Subject: Swimming cuttlefish robot for our pool shows

Hello,

We run hands-on marine science shows in swimming pools and freshwater tanks. We need a small underwater robot modelled on a cuttlefish, with an undulating fin along each side and four webbed petals at the head. The petals should open and close like the animal's arms, and also serve as a gripper. We expect to take about 30 a year.

One presenter carries it and puts it in the water, so please stay within 600 mm long, 550 mm wide and 3.5 kg. It has to swim, turn on the spot and change depth under its own power. It works down to 5 m, with its electrics protected to IP68, and cruises for two hours on a charge.

The audience will ask it to fetch things: balls, floats and shells from 45 to 80 mm across and up to 0.1 kg. It must hold them firmly while it is moved about. For the escape trick, the open petals should snap shut within a second. The operator needs a live picture of what is being gripped.

It runs on our own tether, a 3 mm round cable with four cores that carries commands and video. Children pull on it, so the robot must survive a 100 N jerk.

Two points on safety. Anyone in the water must be able to switch the drives off by hand, without tools. If the link is lost or water gets in, the robot must stop and come up by itself.

The water is chlorinated, and the robot is rinsed and stored wet between shows.

Regards,
Head of shows

**Design reasoning**

**What the shows ask of it**

The governing cases are 0.5 bar outside at 5 m, a 100 N jerk on the tether, a child holding one fin ray while the drive pushes, and a 0.1 kg catch. To hover, the robot must also weigh what it displaces, so every sealed litre costs a kilogram.

**Staying under 3.5 kg and still sinking**

1. *The shell floods.* The body's section is about 205 cm² and it is 250 mm long. Sealed, it would displace 5.1 litres and need 5.1 kg to sink. The 1.6 mm shell therefore has hexagonal flooding holes, and only the electrics and motors stay dry.

2. *One dry tube and three motor pods.* Putting the fin motors in the tube as well, at 71 mm from the axis, needs a tube about 167 mm across. At 199 mm long that is 4.4 litres, which is again too much. Instead, a 90 mm acrylic tube holds battery, board and trim drive, and each gearmotor has its own can. At 0.5 bar its 3 mm wall carries 0.05 × 45 / 3 = 0.75 MPa.

3. *Pods by duty.* The fin motors run all the time, so their pods are anodised aluminium and pass heat to the water. The head motor works in short strokes, so its pod is acetal; whether that sheds the heat of repeated strokes and of a long hold has to be tested. Each shaft leaves through a 10 × 24 × 7 lip seal, which runs on a blind-bored stainless coupling or hub, so no water follows the motor's shaft.

**A travelling wave from one motor a side**

4. *A crankshaft of equal eccentrics.* A servo for each ray would make the wave freely, but it means 18 motors and 18 shaft seals. One motor turns a 5 mm square titanium shaft with nine eccentrics, each fitted a quarter turn on from the last. The square sets the phase, and one part serves all 18 places. Rays at 22 mm pitch give two waves between the first and the last. Separate motors let the sides run in opposite directions, which turns the robot on the spot.

5. *Swing and strength.* A 5 mm throw on a 12 mm rocker swings each ray about ±25°. The current limit holds the motor to 0.6 N m.
   - A ray held at its tip puts 600 / 5 = 120 N in its rod at mid-stroke.
   - That is 120 × 12 / 46 = 31 N at the tip, and about 20 MPa in the 7 × 6.5 mm nylon section. It is more near dead centre, twice as much at 30° from it; the peak has to be worked out with the ray's give, then tested.
   - The shaft's bushes see 120 / (10 × 7) = 1.7 MPa.
   - The 4 mm pivot rods are stainless spring steel, because a stall bends them to an estimated 540 MPa.

6. *A moulded fin.* Neighbouring rays leave a 15 mm gap, but their tips part by up to 31 mm. A flat sheet would have to stretch to twice its length. The 1 mm silicone fin is moulded with 33 mm in each bay at the tips, so it folds. It has no camber, so one mould serves both sides.

**Four petals that swim and grip**

7. *One cam for all four.* A simple crosshead would move the petals equally. Their webs then meet with the jaws still about 130 mm apart, too wide for any of the catches. A cam with four spiral grooves moves all four to that point. Petals 2 and 4 then dwell, while 1 and 3 close on until their jaws are about 27 mm apart at the tip.

8. *Force.* The gripping petals' grooves rise 41.6 mm in 250°, or 9.5 mm a radian. At the rated 0.4 N m, with an estimated 55% efficiency, two gripping sliders get 400 / 9.5 × 0.55 / 2, about 11.5 N each. The bell-crank levers turn this into 11.5 × 33 / 144 = 2.6 N at each jaw while they close. To spare the motor, the catch is then held with 0.8 A of the 2.9 A that give 0.6 N m, which leaves about 1 N at each jaw. A 0.1 kg object weighs 1 N in air and would need friction of 0.5 there. Under water a shell weighs less, but an 80 mm ball displaces 268 g and can pull up with 2.6 N. The hold must therefore rise to the rated 0.4 N m, about 1.9 A, which again needs friction of 0.5; the motor's heat then has to be tested. The jaws also press it onto a foam seat on the cam. Their bare nylon seldom grips that well when wet, so they need rubber facings, which aren't in the model yet.

9. *Sprung elbows.* On the opening stroke the water folds each petal inward by up to 40°. On the closing stroke the petal bears on a tooth of its lever and stays stiff. This needs a spring at each elbow and no further motor.

**Depth, tether and stopping**

10. *A moving battery.* A ballast pump could lift a catch, but it adds valves and another opening to the water. A lead screw slides the battery ±20 mm instead, which pitches the body by an estimated 12° so that the fins drive it up or down. Buoyancy stays fixed, trimmed with steel weights under the belly.

11. *Tether.* The cable leaves the belly slack. A mesh grip takes its pull to an M3 bolt in a clevis on the end plate, so the plug and penetrator carry none of it. The bolt bends between the cheeks, whose middles are 9.2 mm apart: 100 × 9.2 / 4 = 230 N mm, about 170 MPa at its thread's core.

12. *Stop key.* A magnet in a pull-out key closes a reed switch through the tube wall. Pulling it cuts every drive, with no hole into the dry space.

13. *Wiring and eyes.* Six-core 4 mm cables run from the pods to potted penetrators in the front cap. One sealed camera looks into the gripper, and another looks out through the clear rear cap.

**Making 30 a year**

- Shells, end plate, fin posts, bulkheads, keel rails, head frame, guide plate and its rim, cam, sliders, levers, petals and backings, rays, strips, eccentrics, tray, sled, clamps and stop key: sintered PA12. It needs no tooling at this volume and allows hooks, tunnels and bosses in one piece. Bearing and pin seats are reamed.
- Connecting rods: milled from acetal sheet, both eyes in one set-up.
- Rollers, wheels, head pod, lids and front cap: turned acetal.
- Fin pods: turned aluminium. Couplings and cam hub: turned 316 stainless.
- Fin shafts: sawn titanium bar. Guide rods: ground titanium. Pivot rods: ground 301 spring steel. Elbow springs: coiled 301 wire.
- Cam flange, ballast plates and trim weights: laser-cut 316. Webs: laser-cut silicone sheet.
- Fins: pressed silicone. Controller board: FR4, reflowed.
- Dry tube and window cap: turned acrylic, polished.
- Floats and palm pad: rigid PVC foam, milled and turned.
- Bought: gearmotors, seals, bushes, penetrators, battery, cameras, sensors, relief valve and fasteners.

**Assembly and service**

1. Fit coupling or hub, motor, seal and lid to each pod.
2. Build tray, sled, trim drive and board on the front cap. Slide on the tube and fit the window cap.
3. Fix the fin pods and the tube to the front bulkhead, then insert shafts and pivot rods.
4. Thread on eccentrics and rays in phase order, with ring bulkheads after the fifth and ninth. Add keel rails, and a nylon locking cord at each cap.
5. Mount the head frame with its pod, then guide plate, rollers, cam, levers and petals.
6. Close the shells, and fit fin posts, end plate, tether grip and key.
7. Clamp on the fins, then trim in water.

Fins and trim weights come off from outside. The battery is charged through a capped socket in the window cap.

**Check against the brief**

- Length 600 mm: met, about 507 mm with the petals nearly shut.
- Width 550 mm: met, 456 mm over the fins.
- Mass 3.5 kg: met by estimate. A first estimate was 2.6 kg, but the pieces as sized add up to about 3.0 kg. To be weighed.
- Swimming and turning on the spot: to be tested. The separate drives let the fins push in opposite directions.
- Changing depth: to be tested. It works only while swimming.
- 5 m and IP68: to be tested, above all at the three lip seals, whose usual limit is just these 0.5 bar.
- Two hours: to be tested. 33.3 Wh / 15 W = 2.2 h at cruise, but about 46 minutes at 43 W with both fins at full load.
- Catches of 45 to 80 mm and 0.1 kg: to be tested for grip. The sled can trim out only about 15 g of a catch's weight in water, so heavier ones are lifted on the tether. Fetching those unaided is **missed**. So is carrying a float or light ball under water, where it pulls up with as much as 2.6 N. Question to the buyer: can the shells and sinking balls be chosen to weigh at most 15 g in water, and may floats be fetched along the surface?
- Snap shut in 1 s: to be tested. 180° of cam at an estimated 400°/s takes 0.45 s.
- Live picture of the catch: to be tested. The camera looks past the edge of the cam's foam pad, which may hide part of a small catch; if so, the pad must be cut back there.
- 3 mm tether: met; the cable grip is made for that size, and two cores carry the commands, two the video.
- Chlorinated water and wet storage: to be tested, above all on the 301 pivot rods and springs and the anodised pods.
- 100 N jerk: to be tested at the end plate and shell.
- Stop by hand: to be tested. The key needs no tool, but the force to pull it has to be measured, and what follows if the reed or its MOSFET fails closed has to be worked out.
- Stopping by itself: to be tested, on a lost link and on a leak in the tube; the board must then cut every drive.
- Coming up by itself: to be tested for a lost link with empty petals. The robot is trimmed only 3 g light, because more lift would cost thrust at every dive, and the tether's own weight in water can use that up. A catch heavier than that in water, or the 3 ml of leakage that a probe needs, cancels this lift. **Missed** in those cases; the tether brings it up. Part of the ballast must become a drop weight, let go on a lost link or a leak even if the battery has cut out, that outweighs catch, leakage and tether in water; the trim has to be worked out anew. Water in a pod goes unnoticed, which is **missed** too: each needs a leak probe, and its cable more cores.
- Weak spot: the centre of mass lies only about 6 mm below the centre of buoyancy. That lets the small sled pitch the body, but it also rolls easily. How far a catch or the off-centre tether heels it has to be worked out, and the ballast set lower if that is too far.

**To do next**

The model below doesn't have these changes yet.

1. Design the ballast release and the pods' leak sensing, and try an ascent from 5 m with a catch: holds up release.
2. Face the jaws with rubber, run the stronger grip on a submerged ball, and measure the head motor's heat: holds up release.
3. Get the buyer's answer on shells, sinking balls and floats: holds up release.

design.py (build123d, millimetres) builds the pieces and their assembly, and ends with product, the parts list, where each made piece names the folder of its shop programs. Its other words: bodies: what moves as one, the first standing still; joins: how the copies of a body hold; joints: a tree, each at 0 in the pose drawn; stops: copies that meet at the end of a range; loops: pins that close a linkage; couples: gears, screws, belts and cables; followers: pushed along until they touch; springs: their two ends; cables: drawn only; order: each copy with the way it comes from, and how far; show: about six seconds of the product at work; slings: cloth or cord fast to two bodies; yearly: how many are made in a year; spec: the ratings, loads, sizes and flows of such a product; drives: what moves each axis; tools: tool points with their payload; balances: it walks, flies, swims or balances. Part 1 of 3:

FILE: design.py
"""Cuttlefish robot: two undulating side fins and a four-petal gripper on a free-flooding body."""

from functools import cache
from math import acos, atan2, copysign, cos, degrees, dist, hypot, pi, radians, sin, tan

from build123d import *


# Body coordinates: x from the shoulder pivots toward the tail, y and z from the body axis.
AXIS_Z = 133
SIDES = {"left": -1, "right": 1}
PLAY, PRESS = 0.3, 0.05  # on a printed diameter or width that slides; on a reamed hole that grips a pin
WIDE_PLAY = 1  # round a printed peg far from the one that locates, for the scatter of their distance

# Shell
HALF_WIDTH, RIDGE_Z, ROOF_ANGLE, RIDGE_R, CORNER_R, WALL = 105, 71, 22.5, 60, 10, 1.6
SHELL_X0, SHELL_X1, SEAM_Z = 13, 263, -12
CHEEK_X, CHEEK_Y = -47, 93
VENT_AF, VENT_X0, VENT_PITCH, VENT_COUNT, VENT_ROWS = 14, 26, 48, 5, (53, 68, 83)
RAY_SLOT_W, RAY_SLOT_UP, RAY_SLOT_DOWN = 9, 14, 8
BELLY_SCREW_X, BELLY_SCREW_Z = 21, -17
END_T, END_SCREW_Y, END_SCREW_Z, END_BOSS_L = 2.5, 78, 33.5, 11
END_BOSS_D, END_WEB_W, END_WEB_AT = 8.5, 20, 4  # each screw's boss flares at 45 degrees into the middle of the shell's wall
WINDOW_D, GROMMET_D, GROMMET_Y = 80, 14, -45
# A cable grip takes the tether's pull to a bolt in a clevis, and a rib takes it on to two of the end plate's screws
TETHER_Y, TETHER_D, GRIP_D, GRIP_FROM, GRIP_L, GRIP_EYE_R, GRIP_WIRE = 62, 3, 4.4, 0, 50, 2.6, 1.6
ANCHOR_Z, ANCHOR_H, CLEVIS_R, CLEVIS_GAP, CLEVIS_T, CLEVIS_FOOT, ANCHOR_RIB_Y, ANCHOR_RIB_Z, ANCHOR_RIB_H = -24, 5, 4.5, 6.2, 3, 11, (76.5, 80.5), 28, 8

# Pilot and clearance holes of the two sizes of tapping screw
SMALL_PILOT, SMALL_CLEAR, LARGE_PILOT, LARGE_CLEAR = 1.7, 2.5, 2.3, 3.2
SMALL_COARSE, LARGE_COARSE = 2.8, 3.6  # where the screws stand far apart
TAP_DRILL, RUN_OUT = {2.5: 2.05, 3: 2.5, 4: 3.3}, 0.8
INSERT_HOLE, INSERT_L = {3: 4, 4: 5.6}, 6  # heat-set inserts, 4.6 and 6.3 over the knurl
COLLAR_D = 4  # round a clamping screw, it sets the squeeze of the silicone

# Fin drive
RAY_X0, RAY_PITCH, RAY_COUNT, RAY_PHASE = 59, 22, 9, 90
PIVOT_Y, PIVOT_Z, PIVOT_D, PIVOT_L, PIVOT_PLAY = 93, SEAM_Z, 4, 220, 2
RAY_L, RAY_W, RAY_T, RAY_SCREW, RAY_HUB_D, RAY_ARM, RAY_FORK = 46, 7, 3.5, 30, 8, 12, 11
RAY_DEEP, RAY_RIB, ROD_PIN_L, KNURL_L = 6.5, 2, 10, 2.2
SHAFT_Y, SHAFT_AF, SHAFT_L, THROW = 71, 5, 213, 5  # room behind shafts and pivot rods takes up the scatter of the shells' length
ROD_L, ROD_T, ROD_BORE, ROD_OD, ROD_PIN_D, ROD_EYE_BORE, ROD_EYE_D = 22.3, 5, 21, 26, 3, 3.1, 7
JOURNAL_D, BUSH_OD, BUSH_L, BUSH_FLANGE_D, BUSH_FLANGE_T = 10, 12, 7, 18, 1
COUPLING_L, COUPLING_SOCKET, SOCKET_AF, SOCKET_PILOT_D, CHIP_ROOM = 24.5, 6.5, 5.1, 5.3, 1.5
HUB_GAP, HUB_BORE_L, HUB_LEAD, SET_SCREW_AT, SET_SCREW_L = 3, 10, 0.8, 3, 3  # the motor's end of couplings and cam hub
CRANK = {"left": -45, "right": 135}
STRIP_T, STRIP_PEG, PEG_D = 5.7, 7, 2.4
POST_X, POST_T, POST_SCREW_Z, POST_PEG_Z, POST_PEG_D, POST_BOSS_L = 41, 4.5, 22, -4, 3, 9
FIN_ENDS = ((34, 112), (262, 116))  # x and y of the screws that hold each end of a fin
# One fin of Shore A 30 silicone serves both sides, turned over. It has no camber, and it grows longer from the rays' tips outward, so that their wave runs on to its edge.
# Every bay between two rays is 33 long at their tips, where they part by 31 at most: it folds and never stretches.
FIN_T, FIN_GAP, FIN_ROOT_Y, FIN_X0, FIN_X1, FIN_REACH, FIN_SPREAD = 1, 0.8, 108.5, 16, 284, 135, 0.4
FIN_EDGE_SWING, FIN_LAG, FIN_END_FADE = 14, 14, 0.25  # the edge's wave: its angle, how far it lags the rays, how much lower it is at the end rays; even on both sides
FIN_STEPS, FIN_FOLD_ROUND, FIN_FOLD_FADE = 16, 0.65, 50  # points a pitch; how round a fold is; how far past the rays it runs out
FIN_STATIONS = (104, 108, 113, 119, 126, 133, 140, 148, 157, 167, 178, 190, 202, 213, 223, 232)

# Frame
BULKHEAD_X, BULKHEAD_T, FRAME_INSET, RING_AFTER, RING_OFFSET = 39, 4, WALL + PLAY, (4, 8), 6
LEG_R, LEGS, LEG_D, LEG_FOOT, LEG_PILOT_D, LEG_PILOT_L = 44, (0, 90, 180, 270), 10, 5, 6, 1.5
RAIL_Y, RAIL_Z, RAIL_W, RAIL_T, RAIL_BOSS_H = 47, -38, 10, 3, 7.5
TUBE_PLAY = 1.2  # round the dry tube, whose outside is as cast
# Foam in the head and ballast at the tail float it level, with its centre of mass 6 below that of buoyancy
# The foam is rigid PVC buoyancy foam (80 kg/m3, bears 14 bar), which loses 0.2% of its volume, half a gram, at 5 m
FLOAT_R, FLOAT_T, FLOATS = 65, 10, (90, 270)
BALLAST_T, BALLAST_HALF, BALLAST_Z, BALLAST_BOLT_Z, BALLAST_FORE, BALLAST_AFT, BALLAST_BOLT_L = 4, 41.5, -38, -54.5, 2, 3, 30
# Four stations under the belly take up to seven weights each, 3 g apiece in water: they set lift, pitch and roll from outside, to within 3 g of neutral
WEIGHT_STATIONS, WEIGHT_COUNTS, WEIGHT_D, WEIGHT_T, WEIGHT_BOSS_D, WEIGHT_SCREW_L = ((23, 26), (253, 64)), (2, 2, 4, 4), 20, 1.5, 11, 16

# Motor pods
POD_D, POD_L, POD_BORE, POD_NOSE = 34, 94, 26, 15
POD_MOUTH_D, POD_MOUTH_L, POD_LEAD = 28, 5.2, 1.5  # the lid's O-ring passes the screw holes untouched
POD_MOTOR_BORE, POD_SEAT_L = 25.2, 13  # close round the motor, whose heat leaves through the wall
POD_WAIST_D, POD_WAIST_FROM, POD_WAIST_SLOPE = 28.5, 11, 5  # the fin pods are aluminium: 1.5 K/W, 21 K over the water at rated torque
POD_X, POD_CUP_X, POD_CUP_D, POD_SCREW_AT, POD_SCREW_SEAT, POD_TAP_DEPTH = 42, 26, 38, 11.5, 19.5, 7  # a fin pod's two screws lie under the shell's first holes
HEAD_POD_TURN, HEAD_BOSS_R, NOSE_SCREW_D, NOSE_SCREW_R, NOSE_SCREW_SINK, NOSE_TAP_DEPTH = 150, 21, 2.5, 14.5, 1.5, 8  # so do the head pod's
LID_FLANGE, LID_SPIGOT, LID_SCREW, LID_GROOVE = 2.5, 11, 3, (22.8, 7, 9.6)  # groove: root, from, to
LID_SPIGOT_D, LID_COLLAR_D, LID_COLLAR_L, LID_RECESS_D, LID_RECESS = POD_BORE - 0.1, POD_MOUTH_D - 0.1, POD_MOUTH_L - 0.2, 18, 5.5
LID_SCREW_D, LID_SCREW_CLEAR, LID_TAP_DEPTH = 2.5, 2.7, 5.8
MOTOR_D, MOTOR_L, MOTOR_SCREW_R, MOTOR_PILOT_D, MOTOR_PILOT_L = 25, 67, 8.5, 7, 2.5  # 25D x 67L gearmotor with encoder
MOTOR_SHAFT_D, MOTOR_SHAFT_L, MOTOR_FLAT, MOTOR_PLATE = 4, 12.5, 1.5, 4  # its stock D-shaft
SEAL_D, SEAL_T, SEAL_SEAT = 24, 7, 7.5  # DIN 3760 seal 10 x 24 x 7: it runs on the coupling, and covers the motor's screws
POD_SHAFT_HOLE, POD_CLEAR, POD_HEAD_SLOT = 10.6, 3.2, 6

# Head
PETALS = (45, 135, 225, 315)  # about x, from straight up
SHOULDER_R, LONG_ARM, LONG_ANGLE, SHORT_ARM, SHORT_ANGLE = 75, 71, 43, 45, -15
LEVER_IN, LEVER_OUT, LUG_IN, LUG_OUT = 21, 27, 27.5, 32.8
# All four petals beat from OPEN to SHUT, where their webs meet. Petals 2 and 4 then dwell as the sides of a cage, and 1 and 3 close on between them to GRIP,
# where the tips of their webs meet too. Their V jaws press things of 40 to 100 across onto the palm's seat
GRIP, SHUT, OPEN, FOLD = -28, -10, 29, 40  # shoulder from its drawn place; elbow inward
PIVOT_SCREW_D, PIVOT_SCREW_L, CROSS_BAR_D, CROSS_BAR_GAP, CROSS_PIN_L, CROSS_BAR_RING = 5, 6, 10, 7.4, 24, (7, 9, 0.8)  # ring: inside, outside, depth
PETAL_TILT, RIB_W, RIB_T, RIB_L, SIDE_RIB_L, RIB_SPREAD = 5, 9, 4, 115, 76, 28
BAR_FROM, BAR_TO, SIDE_RIB_ROOT, RIB_SCREW = 27, 37, (33, 25), 34
WEB_T, WEB_TIP, WEB_CORNER, WEB_CORNER_R = 0.8, 169, (149, 82), 18
BACKING_T, BACKING_BOSS_D, BACKING_BOSS_L = 3.2, 6, 4.8
WEB_GAP = WEB_T - 0.15
JAW_H, JAW_W, JAW_L, JAW_V, JAW_T, JAW_FROM = 16.5, 16, 22, 4, 3, 74  # on the inside of the middle rib
SPRING_WIRE, SPRING_R, SPRING_TURNS, SPRING_PITCH, SPRING_LEG, SPRING_PRELOAD = 1, 4.5, 5, 1.2, 23, 35
SPRING_PEG_AT, SPRING_PEG_D, PEG_HEAD_D, PEG_HEAD_T, PEG_ROOM = 20, 4, 6.5, 1.2, 1.3  # each leg lies behind its peg's head
SPIGOT_D, SPIGOT_ROOT_D, SPIGOT_ROOT_L, SPIGOT_END, SPRING_Y = 7, 10, 2, 8.5, 18.2
RETAINER_Y, RETAINER_D, RETAINER_T, RETAINER_GROOVE = 11, 5, 0.7, 0.9  # a DIN 6799 clip keeps the coil on its spigot
PLATE_X, PLATE_D, RIM_T, RIM_WALL = -66, 150, 12, 1.8
PLATE_T, PLATE_WEB, TUNNEL_W, TUNNEL_WALL, SLOT_W, CAM_BUSH_L = 14.5, 1, 18.8, 2, 12.4, 4  # each slider rolls in a tunnel of the guide plate
PLATE_SCREWS, RIM_SCREWS, RIM_SCREW_R, RIM_BOSS_D, RIM_BOSS_L, RIM_LUG_T = (60, 120, 240, 300), (45, 135, 225, 315), 69, 6, 8, 3
EYE_R, EYE_Z, EYE_TILT, EYE_TAB_D, EYE_TAB_T, EYE_D, EYE_L = 86, 10, 25, 16, 3, 13, 14  # the head camera under the guide plate
EYE_SLOT = 3.5  # its potted lead, with the nut on it, goes into the tab from the side
CAM_X, CAM_D, CAM_T, PAD_T, PAD_R = -82, 126, 6, 17, 8
PALM_D, PALM_L, PALM_R, PALM_BORE, PAD_RECESS = 58, 35, 4, 16, 7  # the seat of the catch
CAM_TURN, CAM_RIM, CAM_BOSS_L, GROOVE_DEPTH, GROOVE_WALL = 250, 1.4, 8, 4.5, 2.4  # the pressure angle falls from 30 to 9 degrees as the petals open
HUB_NOSE_D, HUB_NOSE_AF, HUB_THREAD_L, FLANGE_D, FLANGE_T, FLANGE_SCREW_R, WASHER_T = 8, 6, 11, 26, 2, 9, 1
FOLLOWER_R0, STAGGER = 16.7, 5.4  # the followers of petals 2 and 4 stand that much further in, so that their dwells pass the other grooves
ROLLER_D, ROLLER_L, ROLLER_PIN_D, FOLLOWER_PIN_L, WHEEL_D, WHEEL_T, AXLE_D, AXLE_L, PIN_PLAY = 6, 4.5, 2.5, 16, 8, 3, 2, 18, 0.1
SLIDER_W, SLIDER_T, AXLE_AT, AXLES, AXLE_WALL, FORK_W, PRONG = 11.7, 7, 7.3, (-8.7, 9.8), 2.5, 5.8, (4.5, 3)  # axles: from the follower; prong: root, tip

# Dry tube and its contents
TUBE_OD, TUBE_ID, TUBE_STOCK_ID, TUBE_L, TUBE_LEAD, CAP_X = 90, 84, 82, 199, (0.7, 2), 51  # bored to 84 H9; the window cap ends 1 short of the end plate
CAP_FLANGE, CAP_SPIGOT, CAP_HOLLOW, WINDOW_HOLLOW = 6, 17, 64, 72
CAP_GROOVES, CAP_GROOVE_W, CAP_GROOVE_D = (13, 18), 3.1, 80.2  # for 2.5 cord
# A nylon cord, fed in through a slot, lies half in the tube and half in each cap. The relief valve's 0.3 bar, 166 N, shear it at 0.5 MPa; a ramp lets the O-rings pass its groove
LOCK_AT, LOCK_W, LOCK_ROOT_D, LOCK_BORE_D, LOCK_RAMP, CORD_D, CORD_WRAP, CORD_TAIL = 4, 2, 82.2, 85.6, 1.4, 1.5, 335, 30
PRY_R, PRY_W = 42.5, 2  # two notches in each flange take a lever
PORT_R, PORTS = 23, (60, 120, 180, 300, 240, 0)  # M8: right fin, left fin, tether, head motor, head camera, depth
TAIL_PORT_R, TAIL_PORTS = 26, (225, 315)  # M8, open to the tail: relief valve, charging socket
PORT_D, PORT_PITCH, PORT_HOLE, PORT_NUT_T, PORT_THREAD_L, ELBOW_THREAD_L, ELBOW_AXIS, ELBOW_REACH = 8, 0.75, 8.2, 3, 10, 11, 4.8, 11
PENETRATOR_H, PENETRATOR_BORE, CAP_SPIGOT_D, CAP_TAP_DEPTH = 11, 4.2, TUBE_ID - 0.3, 9
CAP_SCREW_R, CAP_SCREWS, TRAY_SCREW_R, TRAY_SCREWS = 36, (45, 135, 225, 315), 36.5, (120, 300)
TRAY_T, BRIDGE_X, BACK_X, GUIDE_Y, GUIDE_Z, GUIDE_L = 3, 108, 228, 33, -17, 133
TRIM, SLED_X, NUT_AT, CLAMP_T, MOTOR_CLAMP_X, MOTOR_CLAMP_Y = 20, 131, 2.4, 2, 93, 10
HOME_Y, HOME_Z, HOME_MAGNET = 7.5, 10, (4, 3)  # on the sled; a Hall switch on the board finds it 5 before the rear stop
PROBE, PROBE_Z = (12, 5, 3), -38.7  # one at each end of the tube, 0.8 over its floor: 3 ml of water reach them
BATTERY, BATTERY_X, BATTERY_Z, BATTERY_CLAMP_X, BATTERY_CLAMP_Y = (68, 56, 19), 138, -26, 190, 32
BOARD, BOARD_X, BOARD_Z, BOARD_HOLES = (128, 72, 1.6), 162, 14, (59, 32)
BOARD_SOCKETS = {"left fin": (-50, -19.5), "cam": (-50, 0), "right fin": (-50, 19.5), "trim": (-8, 26), "tether": (-59.5, -20), "head camera": (-59.5, -8), "front leak": (-59.5, 2),
                 "depth": (-59.5, 14), "camera": (59, -13), "rear leak": (59, -4), "charge": (59, 4), "battery": (63, 20)}
LAMP_AT, REED_AT, HALL_AT, SOCKET_FLOOR, PLUG_DEPTH = (-16, -21), (43, -31), (-9.5, 6), 0.8, 9
CAMERA_X, CAMERA_W = 239, 19
KEY_Y, KEY_Z, KEY_D, KEY_L, KEY_RING_AT = -53, 16, 9, 69, 9
MAGNET_D, MAGNET_L, POTTING = 6, 15, 1  # 3.5 mT at the reed, three times what closes it; epoxy covers its end

SUB = Mode.SUBTRACT
LOW, HIGH = (Align.CENTER, Align.CENTER, Align.MIN), (Align.CENTER, Align.CENTER, Align.MAX)


def polar(r, angle):
    return r * cos(radians(angle)), r * sin(radians(angle))


RAY_XS = [RAY_X0 + RAY_PITCH * i for i in range(RAY_COUNT)]
RING_XS = [RAY_XS[i] + RING_OFFSET for i in RING_AFTER]
RAIL_XS = [x + BULKHEAD_T / 2 for x in (BULKHEAD_X, *RING_XS)]
BALLAST_XS = [RING_XS[1] + BALLAST_T * i + (0 if i < 0 else BULKHEAD_T) for i in range(-BALLAST_FORE, BALLAST_AFT)]
ELBOW = polar(LONG_ARM, 180 - LONG_ANGLE)
CROSS_PIN = polar(SHORT_ARM, 180 - SHORT_ANGLE)
PIN_GRIP, PIN_SHUT, PIN_R, PIN_OPEN = (SHOULDER_R + SHORT_ARM * sin(radians(SHORT_ANGLE + a)) for a in (GRIP, SHUT, 0, OPEN))
STROKE = PIN_OPEN - PIN_GRIP
FOLLOWER_R = FOLLOWER_R0 + PIN_R - PIN_GRIP
CAM_RISE = STROKE / CAM_TURN
CAM_GRIP, CAM_SHUT, CAM_OPEN = ((pin - PIN_R) / CAM_RISE for pin in (PIN_GRIP, PIN_SHUT, PIN_OPEN))
PLATE_TURN = PETALS[0] + 90
NOSE_SCREWS = [HEAD_POD_TURN - PLATE_TURN + a for a in PLATE_SCREWS]
RIM_BORE, SLIDER_HEEL = PLATE_D - 2 * RIM_WALL, POD_D / 2 + 1.5 - FOLLOWER_R0
EYE = Rot(0, 0, 225) * Pos(EYE_R, 0, EYE_Z) * Rot(0, -EYE_TILT, 0)
SPRING_LEAN = degrees(acos(-(SPRING_R + SPRING_WIRE / 2 + SPRING_PEG_D / 2) / SPRING_PEG_AT)) - 90
SPRING_WRAP = 360 * SPRING_TURNS + LONG_ANGLE + PETAL_TILT + 2 * SPRING_LEAN
SPRING_L = SPRING_PITCH * SPRING_WRAP / 360
HUB_Z = HUB_GAP - POD_NOSE
HUB_SEAT = PLATE_X - HUB_Z - CAM_X + CAM_BOSS_L
HUB_L = HUB_SEAT + FLANGE_T - 0.3
TUBE_X = CAP_X + CAP_FLANGE
WINDOW_X = TUBE_X + TUBE_L + CAP_FLANGE
TRAY_X = TUBE_X + CAP_SPIGOT
HOME_X = (SLED_X + BATTERY_X - PLAY) / 2
END_X = SHELL_X1 + END_T
TETHER_X, ANCHOR_X = END_X + 2.5, END_X + ANCHOR_H
SHAFT_X = POD_X + HUB_Z + COUPLING_L - COUPLING_SOCKET
PIVOT_X, PIVOT_SHOULDER, PIVOT_SEAT_X = SHELL_X1 - PIVOT_PLAY - PIVOT_L, RAY_X0 - RAY_PITCH / 2, RAY_XS[-1] + RAY_PITCH / 2 + PLAY
GUIDE_X = WINDOW_X - CAP_FLANGE - CAP_SPIGOT - 0.2 - GUIDE_L
BUSH_X, RING_BUSH_AT = SHAFT_X + COUPLING_SOCKET - 0.5 - BUSH_FLANGE_T, BULKHEAD_T - BUSH_L + BUSH_FLANGE_T


def linkage(side, i):
    """Ray i: crank angle, eccentric's centre, rod pin (both y outboard, z) and the ray's angle above level."""
    crank = CRANK[side] + RAY_PHASE * i
    dy, dz = polar(THROW, crank)
    centre = (SHAFT_Y + dy, dz)
    span = hypot(centre[0] - PIVOT_Y, centre[1] - PIVOT_Z)
    arm = degrees(atan2(centre[1] - PIVOT_Z, centre[0] - PIVOT_Y) - acos((span**2 + RAY_ARM**2 - ROD_L**2) / (2 * span * RAY_ARM)))
    py, pz = polar(RAY_ARM, arm)
    return crank, centre, (PIVOT_Y + py, PIVOT_Z + pz), arm - 90


RAY_SLOPES = [tan(radians(linkage("left", k / RAY_PHASE)[3])) for k in range(360)]  # through one turn
RAY_PARTING = max(abs(slope - RAY_SLOPES[k - RAY_PHASE]) for k, slope in enumerate(RAY_SLOPES))
RAY_SWING = degrees(THROW / RAY_ARM)


def belly(x, y):
    """The skin under x, y, facing outward."""
    return Plane((x, y, abs(y) * tan(radians(ROOF_ANGLE)) - RIDGE_Z), (1, 0, 0), (0, *polar(1, 270 + copysign(ROOF_ANGLE, y))))


GROMMET_SEAT = belly(VENT_X0, GROMMET_Y)
WEIGHT_SEATS = [belly(x, s * y) for x, y in WEIGHT_STATIONS for s in SIDES.values()]


# ---------------------------------------------------------------- features


def block(xs, ys, zs, mode=Mode.ADD):
    """A box between two values of each coordinate."""
    with Locations((sum(xs) / 2, sum(ys) / 2, sum(zs) / 2)):
        Box(abs(xs[1] - xs[0]), abs(ys[1] - ys[0]), abs(zs[1] - zs[0]), mode=mode)


def boss(d, start, end, mode=Mode.ADD):
    """A cylinder from point to point."""
    way = Vector(end) - Vector(start)
    with Locations(Plane(origin=start, z_dir=way)):
        Cylinder(d / 2, way.length, align=LOW, mode=mode)


def hole(d, start, end, lead=0):
    """A hole from point to point, with a lead-in chamfer at its start."""
    boss(d, start, end, SUB)
    if lead:
        with Locations(Plane(origin=start, z_dir=Vector(end) - Vector(start))):
            Cone(d / 2 + lead, d / 2, lead, align=LOW, mode=SUB)


def blind_thread(d, start, way, depth):
    """A blind thread, and the tap drill's hole beyond it with its point."""
    start, way, core = Vector(start), Vector(way), TAP_DRILL[d]
    hole(d, start, start + way * depth)
    hole(core, start, start + way * (depth + RUN_OUT))
    with Locations(Plane(origin=start + way * (depth + RUN_OUT), z_dir=way)):
        Cone(core / 2, 0, 0.3 * core, align=LOW, mode=SUB)


def half_section(points):
    """The outline (radius, z) of a round piece, to be revolved about z."""
    with BuildSketch(Plane.XZ) as section:
        Polygon(*points, align=None)
    return section.sketch


@cache
def hull(inset=0):
    """The body's section (y, z), a flattened hexagon, that far inside the skin."""
    half, ridge = HALF_WIDTH - inset, RIDGE_Z - inset / cos(radians(ROOF_ANGLE))
    corner = ridge - half * tan(radians(ROOF_ANGLE))
    with BuildSketch() as section:
        Polygon((half, -corner), (half, corner), (0, ridge), (-half, corner), (-half, -corner), (0, -ridge), align=None)
        fillet([v for v in section.vertices() if abs(v.X) < 1], RIDGE_R - inset)
        fillet([v for v in section.vertices() if abs(v.X) > half - 1], CORNER_R - inset)
    return section.sketch


def across(x):
    return Plane.YZ.offset(x)


def on_both_sides(y, z):
    return Locations((0, -y, z), (0, y, z))


def round_the_axis(r, angles):
    return Locations([(0, *polar(r, a)) for a in angles])


def four(a, b):
    return [(i * a, j * b) for i in (-1, 1) for j in (-1, 1)]


# ---------------------------------------------------------------- shell


def shell_half(up):
    """The perforated shell above (1) or below (-1) the seam."""
    with BuildPart() as shell:
        with BuildSketch(across(CHEEK_X)):
            add(hull())
            add(hull(WALL), mode=SUB)
            with Locations((0, SEAM_Z - up * RIDGE_Z)):
                Rectangle(3 * HALF_WIDTH, 2 * RIDGE_Z, mode=SUB)
        extrude(amount=SHELL_X1 - CHEEK_X)
        with BuildSketch():  # the head's opening, between the cheeks
            with Locations((SHELL_X0 - 50, 0)):
                RectangleRounded(100, 2 * CHEEK_Y, 5)
        extrude(amount=RIDGE_Z, both=True, mode=SUB)
        for s in (-1, 1):
            roof = Plane((0, 0, up * RIDGE_Z), x_dir=(1, 0, 0), z_dir=(0, s * sin(radians(ROOF_ANGLE)), up * cos(radians(ROOF_ANGLE))))
            with BuildSketch(roof):  # flooding holes
                for row, y in enumerate(VENT_ROWS):
                    first = VENT_X0 + (0 if row % 2 else VENT_PITCH / 2)
                    with Locations([(first + VENT_PITCH * i, s * up * y / cos(radians(ROOF_ANGLE))) for i in range(VENT_COUNT)]):
                        RegularPolygon(VENT_AF / 2, 6, major_radius=False)
            extrude(amount=2 * WALL, both=True, mode=SUB)
            with BuildSketch(Plane.XZ.offset(-s * HALF_WIDTH)):  # slots for the rays, and a drain at each end of the row
                with Locations([(x, SEAM_Z) for x in RAY_XS]):
                    RectangleRounded(RAY_SLOT_W, 2 * (RAY_SLOT_UP if up > 0 else RAY_SLOT_DOWN), 2)
                with Locations((RAY_XS[0] - 7, SEAM_Z), (RAY_XS[-1] + 12, SEAM_Z)):
                    RectangleRounded(17, 15, 2)
            extrude(amount=2 * WALL, both=True, mode=SUB)
            y, z = s * END_SCREW_Y, up * END_SCREW_Z
            with BuildSketch(across(SHELL_X1)) as web:
                with Locations(Location((y, z), 90 - up * (90 + s * ROOF_ANGLE))):
                    Polygon((END_WEB_W / 2, END_WEB_AT), (-END_WEB_W / 2, END_WEB_AT), (0, END_WEB_AT - END_WEB_W / 2), align=None)
                fillet(web.vertices().sort_by_distance((y, 0, 0))[0], END_BOSS_D / 2)
            extrude(amount=-END_BOSS_L)
            hole(INSERT_HOLE[3], (SHELL_X1, y, z), (SHELL_X1 - END_BOSS_L, y, z))
            holes = [(SMALL_CLEAR, POST_X, POST_SCREW_Z), (POST_PEG_D + PLAY, POST_X, POST_PEG_Z)] if up > 0 else [(LARGE_CLEAR, BELLY_SCREW_X, BELLY_SCREW_Z)]
            for d, x, z in holes:
                hole(d, (x, s * (HALF_WIDTH + 1), z), (x, s * (HALF_WIDTH - 2 * WALL), z))
        if up < 0:
            with Locations(GROMMET_SEAT):
                Cylinder(GROMMET_D / 2, 4 * WALL, mode=SUB)
            with Locations(WEIGHT_SEATS):
                boss(WEIGHT_BOSS_D, (0, 0, -WALL / 2), (0, 0, -INSERT_L - 1))
                hole(INSERT_HOLE[4], (0, 0, 1), (0, 0, -INSERT_L - 1))
    return shell.part


def make_upper_shell():
    return shell_half(1)


def make_lower_shell():
    return shell_half(-1)


def make_end_plate():
    inside, seat = SHELL_X1, SEAM_Z + FIN_GAP / 2
    with BuildPart() as plate:
        with BuildSketch(across(inside)):
            add(hull())
        extrude(amount=END_T)
        chamfer(plate.faces().sort_by(Axis.X)[-1].edges(), 0.6)
        with BuildSketch(across(inside)):  # spigot for the shells, socket for the dry tube
            add(hull(FRAME_INSET))
            add(hull(FRAME_INSET + 1.6), mode=SUB)
            with Locations(four(END_SCREW_Y, END_SCREW_Z)):
                Circle(END_WEB_W / 2 + 1, mode=SUB)
            Circle(TUBE_OD / 2 + 2)
            Circle(TUBE_OD / 2 + PLAY, mode=SUB)
        extrude(amount=-4)
        hole(WINDOW_D, (END_X, 0, 0), (inside, 0, 0), 1)
        for y, z in four(END_SCREW_Y, END_SCREW_Z):
            hole(3.4, (END_X, y, z), (inside, y, z))
        x, y = FIN_ENDS[1]
        for s in (-1, 1):
            boss(8, (inside, s * PIVOT_Y, PIVOT_Z), (PIVOT_SEAT_X, s * PIVOT_Y, PIVOT_Z))
            hole(PIVOT_D + PLAY, (PIVOT_SEAT_X, s * PIVOT_Y, PIVOT_Z), (inside, s * PIVOT_Y, PIVOT_Z), 0.6)
            boss(10, (inside, s * SHAFT_Y, 0), (inside - 0.7, s * SHAFT_Y, 0))  # thrust pad
            with BuildSketch(across(x - 4)):  # rear fin post
                Polygon(*[(s * a, b) for a, b in ((HALF_WIDTH + PLAY, seat), (y - 3, seat), (y - 3, seat + RAY_T), (HALF_WIDTH + 3, 22), (HALF_WIDTH + PLAY, 22))][::s], align=None)
            extrude(amount=END_X - x + 4)
            block((inside, END_X), (s * (HALF_WIDTH - 1), s * (HALF_WIDTH + 1)), (seat, 20))
            with BuildSketch(Plane.XY.offset(seat)):
                with Locations((x + 3, s * (y - 1))):
                    RectangleRounded(14, 14, 4)
            extrude(amount=RAY_T)
            hole(SMALL_CLEAR, (x, s * y, seat), (x, s * y, seat + RAY_T))
            hole(PEG_D + PLAY, (x + STRIP_PEG, s * y, seat), (x + STRIP_PEG, s * y, seat + 2.5), 0.3)
        boss(KEY_D + 3.4, (inside, KEY_Y, KEY_Z), (inside - 12, KEY_Y, KEY_Z))
        hole(KEY_D + PLAY, (END_X, KEY_Y, KEY_Z), (inside - 12, KEY_Y, KEY_Z), 0.8)
        for s in (-1, 1):  # the tether's clevis, astride a screw
            with BuildSketch(Plane.XZ.offset(s * (CLEVIS_GAP + CLEVIS_T) / 2 - END_SCREW_Y)) as cheek:
                Polygon((END_X, ANCHOR_Z - CLEVIS_FOOT), (ANCHOR_X + CLEVIS_R, ANCHOR_Z - 3), (ANCHOR_X + CLEVIS_R, ANCHOR_Z + CLEVIS_R), (END_X, ANCHOR_Z + CLEVIS_R), align=None)
                fillet(cheek.vertices().group_by(Axis.X)[-1], CLEVIS_R - 0.5)
                with Locations((ANCHOR_X, ANCHOR_Z)):
                    Circle(LARGE_CLEAR / 2, mode=SUB)
            extrude(amount=CLEVIS_T / 2, both=True)
        block((inside - ANCHOR_RIB_H, inside), ANCHOR_RIB_Y, (-ANCHOR_RIB_Z, ANCHOR_RIB_Z))
    return plate.part


def fin_post(s):
    """The fixed front holder of a fin, on the skin at y = 0."""
    seat = SEAM_Z + FIN_GAP / 2
    x, y = FIN_ENDS[0][0], s * (FIN_ENDS[0][1] - HALF_WIDTH)
    with BuildPart() as post:
        with BuildSketch(across(POST_X)):
            Polygon(*[(s * a, b) for a, b in ((0, seat), (10, seat), (10, seat + RAY_T), (POST_T, POST_SCREW_Z - 3), (POST_T, POST_SCREW_Z), (0, POST_SCREW_Z))][::s], align=None)
        extrude(amount=2, both=True)
        with BuildSketch(Plane.XY.offset(seat)):
            with Locations((x, s * 5.5)):
                RectangleRounded(21, 11, 2)
        extrude(amount=RAY_T)
        boss(6, (POST_X, 0, POST_SCREW_Z), (POST_X, s * POST_T, POST_SCREW_Z))
        boss(POST_PEG_D, (POST_X, 0, POST_PEG_Z), (POST_X, -s * 6, POST_PEG_Z))
        hole(SMALL_CLEAR, (POST_X, 0, POST_SCREW_Z), (POST_X, s * POST_T, POST_SCREW_Z))
        hole(SMALL_CLEAR, (x, y, seat), (x, y, seat + RAY_T))
        hole(PEG_D + PLAY, (x + STRIP_PEG, y, seat), (x + STRIP_PEG, y, seat + 2.5), 0.3)
    return post.part


def make_left_fin_post():
    return fin_post(-1)


def make_right_fin_post():
    return fin_post(1)


# ---------------------------------------------------------------- frame


@cache
def bulkhead_web(opening):
    """A rim inside the shell, a ring round the opening, a pad for each fin drive, and spokes."""
    with BuildSketch() as web:
        Circle(TUBE_OD / 2 + 5)
        Rectangle(2 * HALF_WIDTH, 8)
        Rectangle(12, 2 * RIDGE_Z)
        with Locations((-PIVOT_Y - 2, PIVOT_Z + 2), (PIVOT_Y + 2, PIVOT_Z + 2)):
            Rectangle(15, 19)
        with Locations((-RAIL_Y, RAIL_Z - 3), (RAIL_Y, RAIL_Z - 3)):
            Rectangle(RAIL_W + 8, 20)
        add(hull(FRAME_INSET + 2), mode=Mode.INTERSECT)
        add(hull(FRAME_INSET) - hull(FRAME_INSET + 4))
        Circle(opening / 2, mode=SUB)
    return web.sketch


def rail_seats(x):
    """A boss with a through hole, and a notch, for each keel rail."""
    with Locations((x, -RAIL_Y, RAIL_Z), (x, RAIL_Y, RAIL_Z)):
        Box(7, 8, RAIL_BOSS_H, align=LOW)
        Box(10, RAIL_W + PLAY, 20, align=HIGH, mode=SUB)
        hole(LARGE_PILOT, (0, 0, 0), (0, 0, RAIL_BOSS_H), 0.3)


def make_front_bulkhead():
    front, back, edge = BULKHEAD_X, BULKHEAD_X + BULKHEAD_T, HALF_WIDTH - FRAME_INSET
    with BuildPart() as bulkhead:
        with BuildSketch(across(front)):
            add(bulkhead_web(62))
        extrude(amount=BULKHEAD_T)
        rail_seats(RAIL_XS[0])
        with on_both_sides(PIVOT_Y, PIVOT_Z):
            boss(9, (back, 0, 0), (PIVOT_SHOULDER, 0, 0))
            hole(PIVOT_D - PRESS, (PIVOT_SHOULDER, 0, 0), (PIVOT_X, 0, 0), 0.3)
        with on_both_sides(edge - 4.5, BELLY_SCREW_Z):
            block((BELLY_SCREW_X - 4, front), (-4.5, 4.5), (-4, 4))
            hole(LARGE_PILOT, (BELLY_SCREW_X, -4.5, 0), (BELLY_SCREW_X, 4.5, 0))
        for z, d, end in ((POST_SCREW_Z, SMALL_PILOT, edge - 1), (POST_PEG_Z, POST_PEG_D + PLAY, edge)):
            for s in SIDES.values():  # each hole runs the whole length of its boss
                root = (POST_X, s * (end - POST_BOSS_L), z)
                boss(6.5, root, (POST_X, s * end, z))
                hole(d, root, (POST_X, s * HALF_WIDTH, z))
        with on_both_sides(SHAFT_Y, 0):  # a cup that takes a pod from the front, and the seat of a bush
            screw_x = POD_X - POD_SCREW_AT
            boss(POD_CUP_D, (POD_CUP_X, 0, 0), (POD_X + 2.5, 0, 0))
            boss(7, (screw_x, 0, -POD_SCREW_SEAT), (screw_x, 0, POD_SCREW_SEAT))
            boss(16, (back, 0, 0), (BUSH_X, 0, 0))
            hole(POD_D + PLAY, (POD_CUP_X, 0, 0), (POD_X, 0, 0), 0.6)
            hole(BUSH_OD, (BUSH_X, 0, 0), (front, 0, 0), 0.4)
            hole(3.4, (screw_x, 0, -POD_SCREW_SEAT), (screw_x, 0, POD_SCREW_SEAT))
        with round_the_axis(CAP_SCREW_R, CAP_SCREWS):
            boss(8, (back, 0, 0), (CAP_X, 0, 0))
            hole(3.4, (front, 0, 0), (CAP_X, 0, 0))
        with round_the_axis(LEG_R, LEGS):
            boss(8, (back, 0, 0), (CAP_X - 1, 0, 0))
            hole(LARGE_PILOT, (front, 0, 0), (CAP_X - 1, 0, 0))
        with BuildSketch(across(front)):  # seats of the head frame's pilots: one locates it, the slot opposite clocks it, and the other two are wide
            with Locations((LEG_R, 0)):
                Circle((LEG_PILOT_D + PLAY) / 2)
            with Locations((-LEG_R, 0)):
                SlotOverall(LEG_PILOT_D + WIDE_PLAY, LEG_PILOT_D + PLAY)
            with Locations((0, -LEG_R), (0, LEG_R)):
                Circle((LEG_PILOT_D + WIDE_PLAY) / 2)
        extrude(amount=LEG_PILOT_L + 0.2, mode=SUB)
        chamfer(bulkhead.edges(Select.LAST).group_by(Axis.X)[0], 0.3)
    return bulkhead.part


def make_ring_bulkhead():
    with BuildPart() as bulkhead:
        with BuildSketch(across(0)):
            add(bulkhead_web(TUBE_OD + TUBE_PLAY))
            with Locations((KEY_Y, KEY_Z)):
                Circle(KEY_D / 2 + 0.6, mode=SUB)
            with Locations((0, BALLAST_BOLT_Z)):
                Circle(4.5 / 2, mode=SUB)
        extrude(amount=BULKHEAD_T)
        with on_both_sides(SHAFT_Y, 0):
            boss(BUSH_FLANGE_D, (RING_BUSH_AT, 0, 0), (BULKHEAD_T, 0, 0))
            hole(BUSH_OD, (RING_BUSH_AT, 0, 0), (BULKHEAD_T, 0, 0), 0.4)
        with on_both_sides(PIVOT_Y, PIVOT_Z):
            hole(RAY_HUB_D + PLAY, (0, 0, 0), (BULKHEAD_T, 0, 0), 0.4)
        rail_seats(BULKHEAD_T / 2)
    return bulkhead.part


def make_keel_rail():
    with BuildPart() as rail:
        with BuildSketch():
            with Locations(((RAIL_XS[0] + RAIL_XS[-1]) / 2, 0)):
                RectangleRounded(RAIL_XS[-1] - RAIL_XS[0] + 14, RAIL_W, 3)
            with Locations([(x, 0) for x in RAIL_XS]):
                Circle(LARGE_CLEAR / 2, mode=SUB)
        extrude(amount=RAIL_T)
    return rail.part


def make_ballast_plate():
    with BuildPart() as plate:
        with BuildSketch() as outline:
            add(hull(WALL + 0.5))
            with Locations((0, BALLAST_Z - 20)):
                Rectangle(2 * BALLAST_HALF, 40, mode=Mode.INTERSECT)
            Circle((TUBE_OD + TUBE_PLAY) / 2, mode=SUB)
            fillet([v for v in outline.vertices() if abs(v.X) > BALLAST_HALF - 1], 2)
            with Locations((0, BALLAST_BOLT_Z)):
                Circle(4.5 / 2, mode=SUB)
        extrude(amount=BALLAST_T)
    return plate.part


def make_trim_weight():
    with BuildPart() as weight:
        Cylinder(WEIGHT_D / 2, WEIGHT_T, align=LOW)
        Hole(4.5 / 2)
    return weight.part


# ---------------------------------------------------------------- motor pods


POD_INSIDE = [  # diameter, and depth from the open end
    (POD_MOUTH_D + 0.6, 0), (POD_MOUTH_D, 0.3), (POD_MOUTH_D, POD_MOUTH_L), (POD_BORE, POD_MOUTH_L + POD_LEAD), (POD_BORE, POD_SEAT_L - 1),
    (POD_MOTOR_BORE, POD_SEAT_L), (POD_MOTOR_BORE, POD_L - POD_NOSE)]


POD_WAIST = [(POD_D, POD_WAIST_FROM), (POD_WAIST_D, POD_WAIST_FROM + POD_WAIST_SLOPE), (POD_WAIST_D, POD_L - POD_NOSE - POD_WAIST_SLOPE), (POD_D, POD_L - POD_NOSE)]


def pod_body(waist=()):
    """A can for one gearmotor, with its nose at z = 0."""
    r, shaft, seal = POD_D / 2, POD_SHAFT_HOLE / 2, SEAL_D / 2
    with BuildPart() as pod:
        revolve(half_section([
            (seal + 0.3, 0), (seal, -0.3), (seal, -SEAL_SEAT), (shaft, -SEAL_SEAT), (shaft, -POD_NOSE), *[(d / 2, depth - POD_L) for d, depth in reversed(POD_INSIDE)],
            (r - 0.5, -POD_L), (r, -POD_L + 0.5), *[(d / 2, depth - POD_L) for d, depth in waist], (r, -0.5), (r - 0.5, 0)]), Axis.Z)
        with BuildSketch(Plane.XY.offset(MOTOR_PLATE - POD_NOSE)):  # room for the heads of the motor's screws
            SlotCenterToCenter(2 * MOTOR_SCREW_R, POD_HEAD_SLOT, rotation=90)
        extrude(amount=POD_NOSE, mode=SUB)
        for y in (-MOTOR_SCREW_R, MOTOR_SCREW_R):
            hole(POD_CLEAR, (0, y, 0), (0, y, -POD_NOSE))
        hole(LID_SCREW_CLEAR, (-r, 0, LID_SCREW - POD_L), (r, 0, LID_SCREW - POD_L))
    return pod.part


def make_pod():
    with BuildPart() as pod:
        add(pod_body())
        with Locations([polar(NOSE_SCREW_R, a) for a in NOSE_SCREWS]):
            blind_thread(NOSE_SCREW_D, (0, 0, 0), (0, 0, -1), NOSE_TAP_DEPTH)
    return pod.part


def make_fin_pod():
    with BuildPart() as pod:
        add(pod_body(POD_WAIST))
        with PolarLocations(POD_D / 2, 2):
            blind_thread(3, (0, 0, -POD_SCREW_AT), (-1, 0, 0), POD_TAP_DEPTH)
    return pod.part


def make_pod_lid():
    r, collar, spigot, port_r = POD_D / 2, LID_COLLAR_D / 2, LID_SPIGOT_D / 2, PORT_HOLE / 2
    root, start, end = LID_GROOVE
    with BuildPart() as lid:
        revolve(half_section([
            (port_r, -LID_FLANGE), (r - 0.5, -LID_FLANGE), (r, -LID_FLANGE + 0.5), (r, 0), (collar, 0), (collar, LID_COLLAR_L), (spigot, LID_COLLAR_L),
            (spigot, start), (root / 2, start), (root / 2, end), (spigot, end),
            (spigot, LID_SPIGOT - 0.5), (spigot - 0.5, LID_SPIGOT), (LID_RECESS_D / 2, LID_SPIGOT), (LID_RECESS_D / 2, LID_SPIGOT - LID_RECESS), (port_r, LID_SPIGOT - LID_RECESS)]), Axis.Z)
        with PolarLocations(collar, 2):
            blind_thread(LID_SCREW_D, (0, 0, LID_SCREW), (-1, 0, 0), LID_TAP_DEPTH)
    return lid.part


def make_gearmotor():
    with BuildPart() as motor:
        revolve(half_section([(0, -8), (2.02, -8), (2.02, MOTOR_PILOT_L), (MOTOR_PILOT_D / 2, MOTOR_PILOT_L), (MOTOR_PILOT_D / 2, 0), (MOTOR_D / 2, 0), (MOTOR_D / 2, -21),
                              (12.2, -21), (12.2, -52), (7, -52), (7, -54), (12, -54), (12, -55.6), (7, -55.6), (7, -MOTOR_L), (0, -MOTOR_L)]), Axis.Z)
        for s in (-1, 1):
            hole(3, (0, s * MOTOR_SCREW_R, 0), (0, s * MOTOR_SCREW_R, -5))
    return motor.part


def make_gearmotor_shaft():
    with BuildPart() as shaft:
        boss(MOTOR_SHAFT_D - 0.02, (0, 0, -8), (0, 0, MOTOR_SHAFT_L))
        block((MOTOR_FLAT, 3), (-3, 3), (HUB_GAP, MOTOR_SHAFT_L), SUB)
    return shaft.part


def make_lip_seal():
    lip, seat = JOURNAL_D / 2 - 0.1, SEAL_D / 2 + 0.05
    with BuildPart() as seal:
        revolve(half_section([(lip + 1, 0), (lip + 1, SEAL_T - 3), (lip, SEAL_T - 1.8), (lip, SEAL_T - 1), (lip + 0.8, SEAL_T), (seat, SEAL_T), (seat, 0)]), Axis.Z)
    return seal.part


def make_elbow_penetrator():
    with BuildPart() as elbow:
        boss(PORT_D, (0, 0, 0), (0, 0, -ELBOW_THREAD_L))
        block((-5.5, 5.5), (-5.5, 5.5), (0, 9))
        boss(8, (0, 0, ELBOW_AXIS), (ELBOW_REACH, 0, ELBOW_AXIS))
        hole(PENETRATOR_BORE, (0, 0, -ELBOW_THREAD_L), (0, 0, ELBOW_AXIS + 2.5))  # the cores run through it, in the potting
        hole(PENETRATOR_BORE - 0.2, (ELBOW_REACH, 0, ELBOW_AXIS), (0, 0, ELBOW_AXIS))
    return elbow.part


# ---------------------------------------------------------------- fin drive


# From the axis outward: a blind reamed bore for the motor's shaft, so that no water gets along it, and the journal's first edge
HUB_BORE = [(0, HUB_BORE_L + 1.6), (MOTOR_SHAFT_D / 2 - 0.1, HUB_BORE_L + 0.5), (MOTOR_SHAFT_D / 2 - 0.1, HUB_BORE_L), (MOTOR_SHAFT_D / 2, HUB_BORE_L), (MOTOR_SHAFT_D / 2, 0),
            (JOURNAL_D / 2 - 0.4, 0), (JOURNAL_D / 2, 0.4)]


def make_coupling():
    r, pilot, floor = JOURNAL_D / 2, SOCKET_PILOT_D / 2, COUPLING_L - COUPLING_SOCKET
    with BuildPart() as coupling:
        revolve(half_section([*HUB_BORE, (r, COUPLING_L - 2 * HUB_LEAD), (r - HUB_LEAD, COUPLING_L), (pilot, COUPLING_L), (pilot, floor - CHIP_ROOM), (0, floor - CHIP_ROOM)]), Axis.Z)
        with BuildSketch(Plane.XY.offset(floor)):
            Rectangle(SOCKET_AF, SOCKET_AF)
        extrude(amount=COUPLING_SOCKET, mode=SUB)
        hole(3, (0, 0, SET_SCREW_AT), (r, 0, SET_SCREW_AT))
    return coupling.part


def make_fin_shaft():
    with BuildPart() as shaft:
        Box(SHAFT_AF, SHAFT_AF, SHAFT_L, align=LOW)
    return shaft.part


def round_rod(d, length):
    with BuildPart() as rod:
        Cylinder(d / 2, length, align=LOW)
        chamfer(rod.edges().filter_by(GeomType.CIRCLE), 0.5)
    return rod.part


def make_pivot_rod():
    return round_rod(PIVOT_D, PIVOT_L)


def make_eccentric():
    face, length, socket = ROD_T / 2 + 0.2, RAY_PITCH - 0.1, SHAFT_AF + 0.2
    first = -face - 1.5
    with BuildPart() as eccentric:
        boss(ROD_BORE + 3, (THROW, 0, first), (THROW, 0, -face))
        boss(ROD_BORE - PLAY, (THROW, 0, -face), (THROW, 0, face))
        boss(JOURNAL_D - 0.2, (0, 0, face), (0, 0, first + length))
        circles = eccentric.edges().filter_by(GeomType.CIRCLE)
        chamfer(circles.group_by(Axis.Z)[-1] + circles.group_by(Axis.Z)[-2].sort_by(SortBy.RADIUS)[-1:], 0.3)
        block((-socket / 2, socket / 2), (-socket / 2, socket / 2), (first, first + length), SUB)
        chamfer([e for e in eccentric.edges().group_by(Axis.Z)[0] if e.geom_type == GeomType.LINE], 0.5)
        hole(8, (THROW + 4.5, 0, first), (THROW + 4.5, 0, face))
    return eccentric.part


def make_connecting_rod():
    with BuildPart() as rod:
        with BuildSketch() as outline:
            Circle(ROD_OD / 2)
            SlotCenterPoint((ROD_L / 2, 0), (ROD_L, 0), ROD_EYE_D)
            fillet([v for v in outline.vertices() if 0 < v.X < ROD_OD / 2 and abs(v.Y) > 1], 3.5)
            Circle(ROD_BORE / 2, mode=SUB)
            with Locations((ROD_L, 0)):
                Circle(ROD_EYE_BORE / 2, mode=SUB)
        extrude(amount=ROD_T)
    return rod.part

def make_ray():
    half, fork, seat = (RAY_PITCH - 0.1) / 2, ROD_T / 2 + 0.2, FIN_GAP / 2
    top, root = seat + RAY_T, FIN_ROOT_Y - PIVOT_Y
    with BuildPart() as ray:
        with BuildSketch(across(0)):
            Polygon((0, seat - RAY_RIB), (root - 4, seat - RAY_RIB), (root - 1, seat), (RAY_L, seat), (RAY_L, top), (RAY_L - RAY_W / 2 - 1, top),
                    (RAY_SCREW + 3, seat + RAY_DEEP), (0, seat + RAY_DEEP), align=None)
        extrude(amount=RAY_W / 2, both=True)
        fillet(ray.edges().filter_by(Axis.Z).group_by(Axis.Y)[-1], RAY_W / 2 - 0.2)
        fillet([e for e in ray.edges() if e.bounding_box().size.Y > 0.1 or e.center().Y > RAY_L - 0.1 and e.bounding_box().size.Z < 0.1], 0.8)
        boss(RAY_HUB_D, (-half, 0, 0), (half, 0, 0))
        with BuildSketch(across(0)):  # rocker arm
            SlotCenterPoint((0, RAY_ARM / 2), (0, RAY_ARM), ROD_EYE_D)
        extrude(amount=RAY_FORK / 2, both=True)
        block((-fork, fork), (-5, 5), (RAY_HUB_D / 2 + 2, 2 * RAY_ARM), SUB)
        hole(PIVOT_D + PLAY, (-half, 0, 0), (half, 0, 0), 0.3)
        hole(ROD_PIN_D - PRESS, (RAY_FORK / 2, 0, RAY_ARM), (-RAY_FORK / 2, 0, RAY_ARM))
        hole(SMALL_CLEAR, (0, RAY_SCREW, seat), (0, RAY_SCREW, seat + RAY_DEEP))
        hole(PEG_D + PLAY, (0, RAY_SCREW - STRIP_PEG, seat), (0, RAY_SCREW - STRIP_PEG, seat + 2.5), 0.3)
    return ray.part


def make_clamp_strip():
    tip, heel = RAY_L - RAY_SCREW - 2 - RAY_W / 2, -STRIP_PEG
    with BuildPart() as strip:
        with BuildSketch():
            SlotCenterPoint((0, (tip + heel) / 2), (0, tip), RAY_W - 0.5)
        extrude(amount=-STRIP_T)
        fillet(strip.edges().filter_by(Plane.XY), 1)
        boss(PEG_D, (0, heel, 0), (0, heel, FIN_GAP + 2))
        boss(COLLAR_D, (0, 0, 0), (0, 0, FIN_GAP))
        hole(SMALL_PILOT, (0, 0, FIN_GAP), (0, 0, -STRIP_T))
    return strip.part


def eased(knots, x):
    """A wave through crests and troughs (x, value), level at each of them."""
    for (x0, a), (x1, b) in zip(knots, knots[1:]):
        if x <= x1:
            return a + (b - a) * (1 - cos(pi * max(x - x0, 0) / (x1 - x0))) / 2
    return knots[-1][1]


def fold(width, depth, t):
    """What a round fold adds to x and z at t, from 0 to 1 across its bay."""
    return FIN_FOLD_ROUND * min(1.5 * abs(depth), width) * sin(4 * pi * t) / (4 * pi), depth * sin(pi * t) ** 2


def bay_length(width, step, depth):
    """Along the membrane from one clamp to the next, which stands that step higher."""
    points = [(width * t + dx, eased([(0, 0), (1, step)], t) + dz) for t in (k / 30 for k in range(31)) for dx, dz in [fold(width, depth, t)]]
    return sum(map(dist, points, points[1:]))


@cache
def fold_depth(width, step, widest):
    """The fold that makes a bay as long as it is when its clamps stand furthest apart."""
    low, high = 0, widest
    while high - low > 0.01:
        depth = (low + high) / 2
        low, high = (depth, high) if bay_length(width, step, depth) < bay_length(width, widest, 0) else (low, depth)
    return low


@cache
def fin_seats():
    """x and angle of both edges of each bay, from the front post to the rear one."""
    return [(POST_X + 4, 0), *[(x + e, linkage("left", i)[3]) for i, x in enumerate(RAY_XS) for e in (-RAY_W / 2, RAY_W / 2)], (FIN_ENDS[1][0] - 14, 0)]


def fin_point(x, y):
    """x and z of the membrane's middle: level across each ray, folded where a bay has length to spare, and fanning out into the free edge's wave."""
    tips, middle, seats = PIVOT_Y + RAY_L, RAY_XS[RAY_COUNT // 2], fin_seats()
    out = min(max((y - tips) / (FIN_REACH - RAY_L), 0), 1)
    root = middle + (x - middle) / (1 + FIN_SPREAD * out)
    swing = (RAY_SWING + (FIN_EDGE_SWING - RAY_SWING) * out**2) * (1 - FIN_END_FADE * ((root - middle) / (middle - RAY_X0)) ** 4)
    wave = -swing * cos(radians(CRANK["left"] + RAY_PHASE * (root + FIN_LAG * out - RAY_X0) / RAY_PITCH))
    z = PIVOT_Z + (y - PIVOT_Y) * tan(radians(eased([(0, eased(seats, root)), (0.25, wave)], out)))
    for (x0, a), (x1, b) in zip(seats[::2], seats[1::2]):
        if x0 < root < x1:
            held, parting = (min(y, tips), RAY_PARTING) if a and b else (min(y, FIN_ENDS[1][1] + RAY_W / 2), max(map(abs, RAY_SLOPES)))
            depth = fold_depth(x1 - x0, (held - PIVOT_Y) * abs(tan(radians(b)) - tan(radians(a))), (held - PIVOT_Y) * parting)
            dx, dz = fold(x1 - x0, copysign(depth, a + b) * eased([(tips, 1), (tips + FIN_FOLD_FADE, 0)], y), (root - x0) / (x1 - x0))
            x, z = x + dx, z + dz
    return x, z


def fin_line(y, lift):
    """The wave along the fin at y, lifted square to itself."""
    points, step = [], RAY_PITCH / FIN_STEPS
    for k in range(round((FIN_X1 - FIN_X0 + 12) / step)):
        behind, (x, z), ahead = (fin_point(FIN_X0 - 6 + step * k + e, y) for e in (-0.5, 0, 0.5))
        run = dist(behind, ahead)
        points.append((x - lift * (ahead[1] - behind[1]) / run, -y, z + lift * (ahead[0] - behind[0]) / run))
    return Edge.make_spline(points, parameters=list(range(len(points))))


def make_fin():
    """As it lies on the left side."""
    edge = PIVOT_Y + FIN_REACH
    with BuildPart() as membrane:
        sections = []
        for y in FIN_STATIONS:
            top, bottom = fin_line(y, FIN_T / 2), fin_line(y, -FIN_T / 2)
            sections.append(Face(Wire([top, Edge.make_line(top @ 1, bottom @ 1), bottom, Edge.make_line(bottom @ 0, top @ 0)])))
        loft(sections)
        with BuildSketch():
            with BuildLine():
                rim = Spline(*[(x, -y) for x, y in (
                    (FIN_X0 + 3, FIN_ROOT_Y), (FIN_X0, 160), (FIN_X0 + 1, 196), (FIN_X0 + 8, 213), (FIN_X0 + 30, edge - 4), (FIN_X0 + 70, edge), (FIN_X1 - 110, edge), (FIN_X1 - 70, edge - 1),
                    (FIN_X1 - 25, 212), (FIN_X1 - 7, 185), (FIN_X1, 138), (FIN_X1 - 3, FIN_ROOT_Y))])
                Line(rim @ 1, rim @ 0)
            make_face()
            for at, d in ((0, COLLAR_D + 0.4), (STRIP_PEG, PEG_D + 0.6)):
                with Locations([(x, -PIVOT_Y - (RAY_SCREW - at) * cos(radians(linkage("left", i)[3]))) for i, x in enumerate(RAY_XS)] + [(x + at, -y) for x, y in FIN_ENDS]):
                    Circle(d / 2, mode=SUB)
        extrude(amount=120, both=True, mode=Mode.INTERSECT)
    return membrane.part


# ---------------------------------------------------------------- head


def make_head_frame():
    front, back, screw_x = -7, 10, PLATE_X + POD_L - LID_SCREW
    with BuildPart() as frame:
        for a in PETALS:  # two lugs for each lever
            out, sideways = Vector(0, -sin(radians(a)), cos(radians(a))), Vector(0, cos(radians(a)), sin(radians(a)))
            for s in (-1, 1):
                with BuildSketch(Plane(sideways * s * (LUG_IN + LUG_OUT) / 2, x_dir=(1, 0, 0), z_dir=-sideways)):
                    Polygon((0, 0), (back, 0), (back, 52), (-front, SHOULDER_R), (front, SHOULDER_R), (front, 30), align=None)
                    with Locations((0, SHOULDER_R)):
                        Circle(-front)
                        Circle((PIVOT_SCREW_D + PLAY) / 2, mode=SUB)
                extrude(amount=(LUG_OUT - LUG_IN) / 2, both=True)
        with BuildSketch(across(back)):
            Rectangle(2 * LUG_OUT - 1, 2 * LUG_OUT - 1, rotation=45)
        extrude(amount=-3)
        boss(POD_D + 5, (front, 0, 0), (PLATE_X + POD_L, 0, 0))
        way = Vector(0, *polar(1, HEAD_POD_TURN))
        boss(7, Vector(screw_x, 0, 0) + way * HEAD_BOSS_R, Vector(screw_x, 0, 0) - way * HEAD_BOSS_R)
        hole(LID_SCREW_CLEAR + 0.2, Vector(screw_x, 0, 0) + way * HEAD_BOSS_R, Vector(screw_x, 0, 0) - way * HEAD_BOSS_R)
        hole(POD_D + PLAY, (PLATE_X + POD_L, 0, 0), (front, 0, 0), 0.8)  # the pod goes in nose first, so that its lead trails
        hole(POD_D + 5, (PLATE_X + POD_L, 0, 0), (BULKHEAD_X, 0, 0))
        with round_the_axis(LEG_R, LEGS):  # legs with a pilot each
            boss(LEG_D, (front, 0, 0), (BULKHEAD_X, 0, 0))
            boss(LEG_PILOT_D, (BULKHEAD_X, 0, 0), (BULKHEAD_X + LEG_PILOT_L, 0, 0))
            hole(6.2, (front, 0, 0), (BULKHEAD_X - LEG_FOOT, 0, 0))
            hole(LARGE_COARSE, (front, 0, 0), (BULKHEAD_X + LEG_PILOT_L, 0, 0))
    return frame.part


def make_plate_float():  # one in each side of the guide plate
    wall = TUNNEL_W / 2 + TUNNEL_WALL + 0.2
    with BuildPart() as foam:
        with BuildSketch() as quarter:
            Circle(FLOAT_R)
            with Locations((wall, wall)):
                Rectangle(PLATE_D, PLATE_D, align=Align.MIN, mode=Mode.INTERSECT)
            fillet(quarter.vertices().sort_by_distance((0, 0, 0))[0], 10)
        extrude(amount=FLOAT_T)
    return foam.part


def make_palm_pad():
    r, seat, bore, recess = CAM_D / 2, PALM_D / 2, PALM_BORE / 2, FLANGE_D / 2 + 1
    with BuildPart() as foam:
        revolve(half_section([(bore, PAD_RECESS), (recess, PAD_RECESS), (recess, 0), (r, 0), (r, PAD_T), (seat, PAD_T), (seat, PALM_L), (bore, PALM_L)]), Axis.Z)
        for level, radius in ((-2, PAD_R), (-1, PALM_R)):
            fillet(foam.edges().filter_by(GeomType.CIRCLE).group_by(Axis.Z)[level].sort_by(SortBy.RADIUS)[-1], radius)
    return foam.part
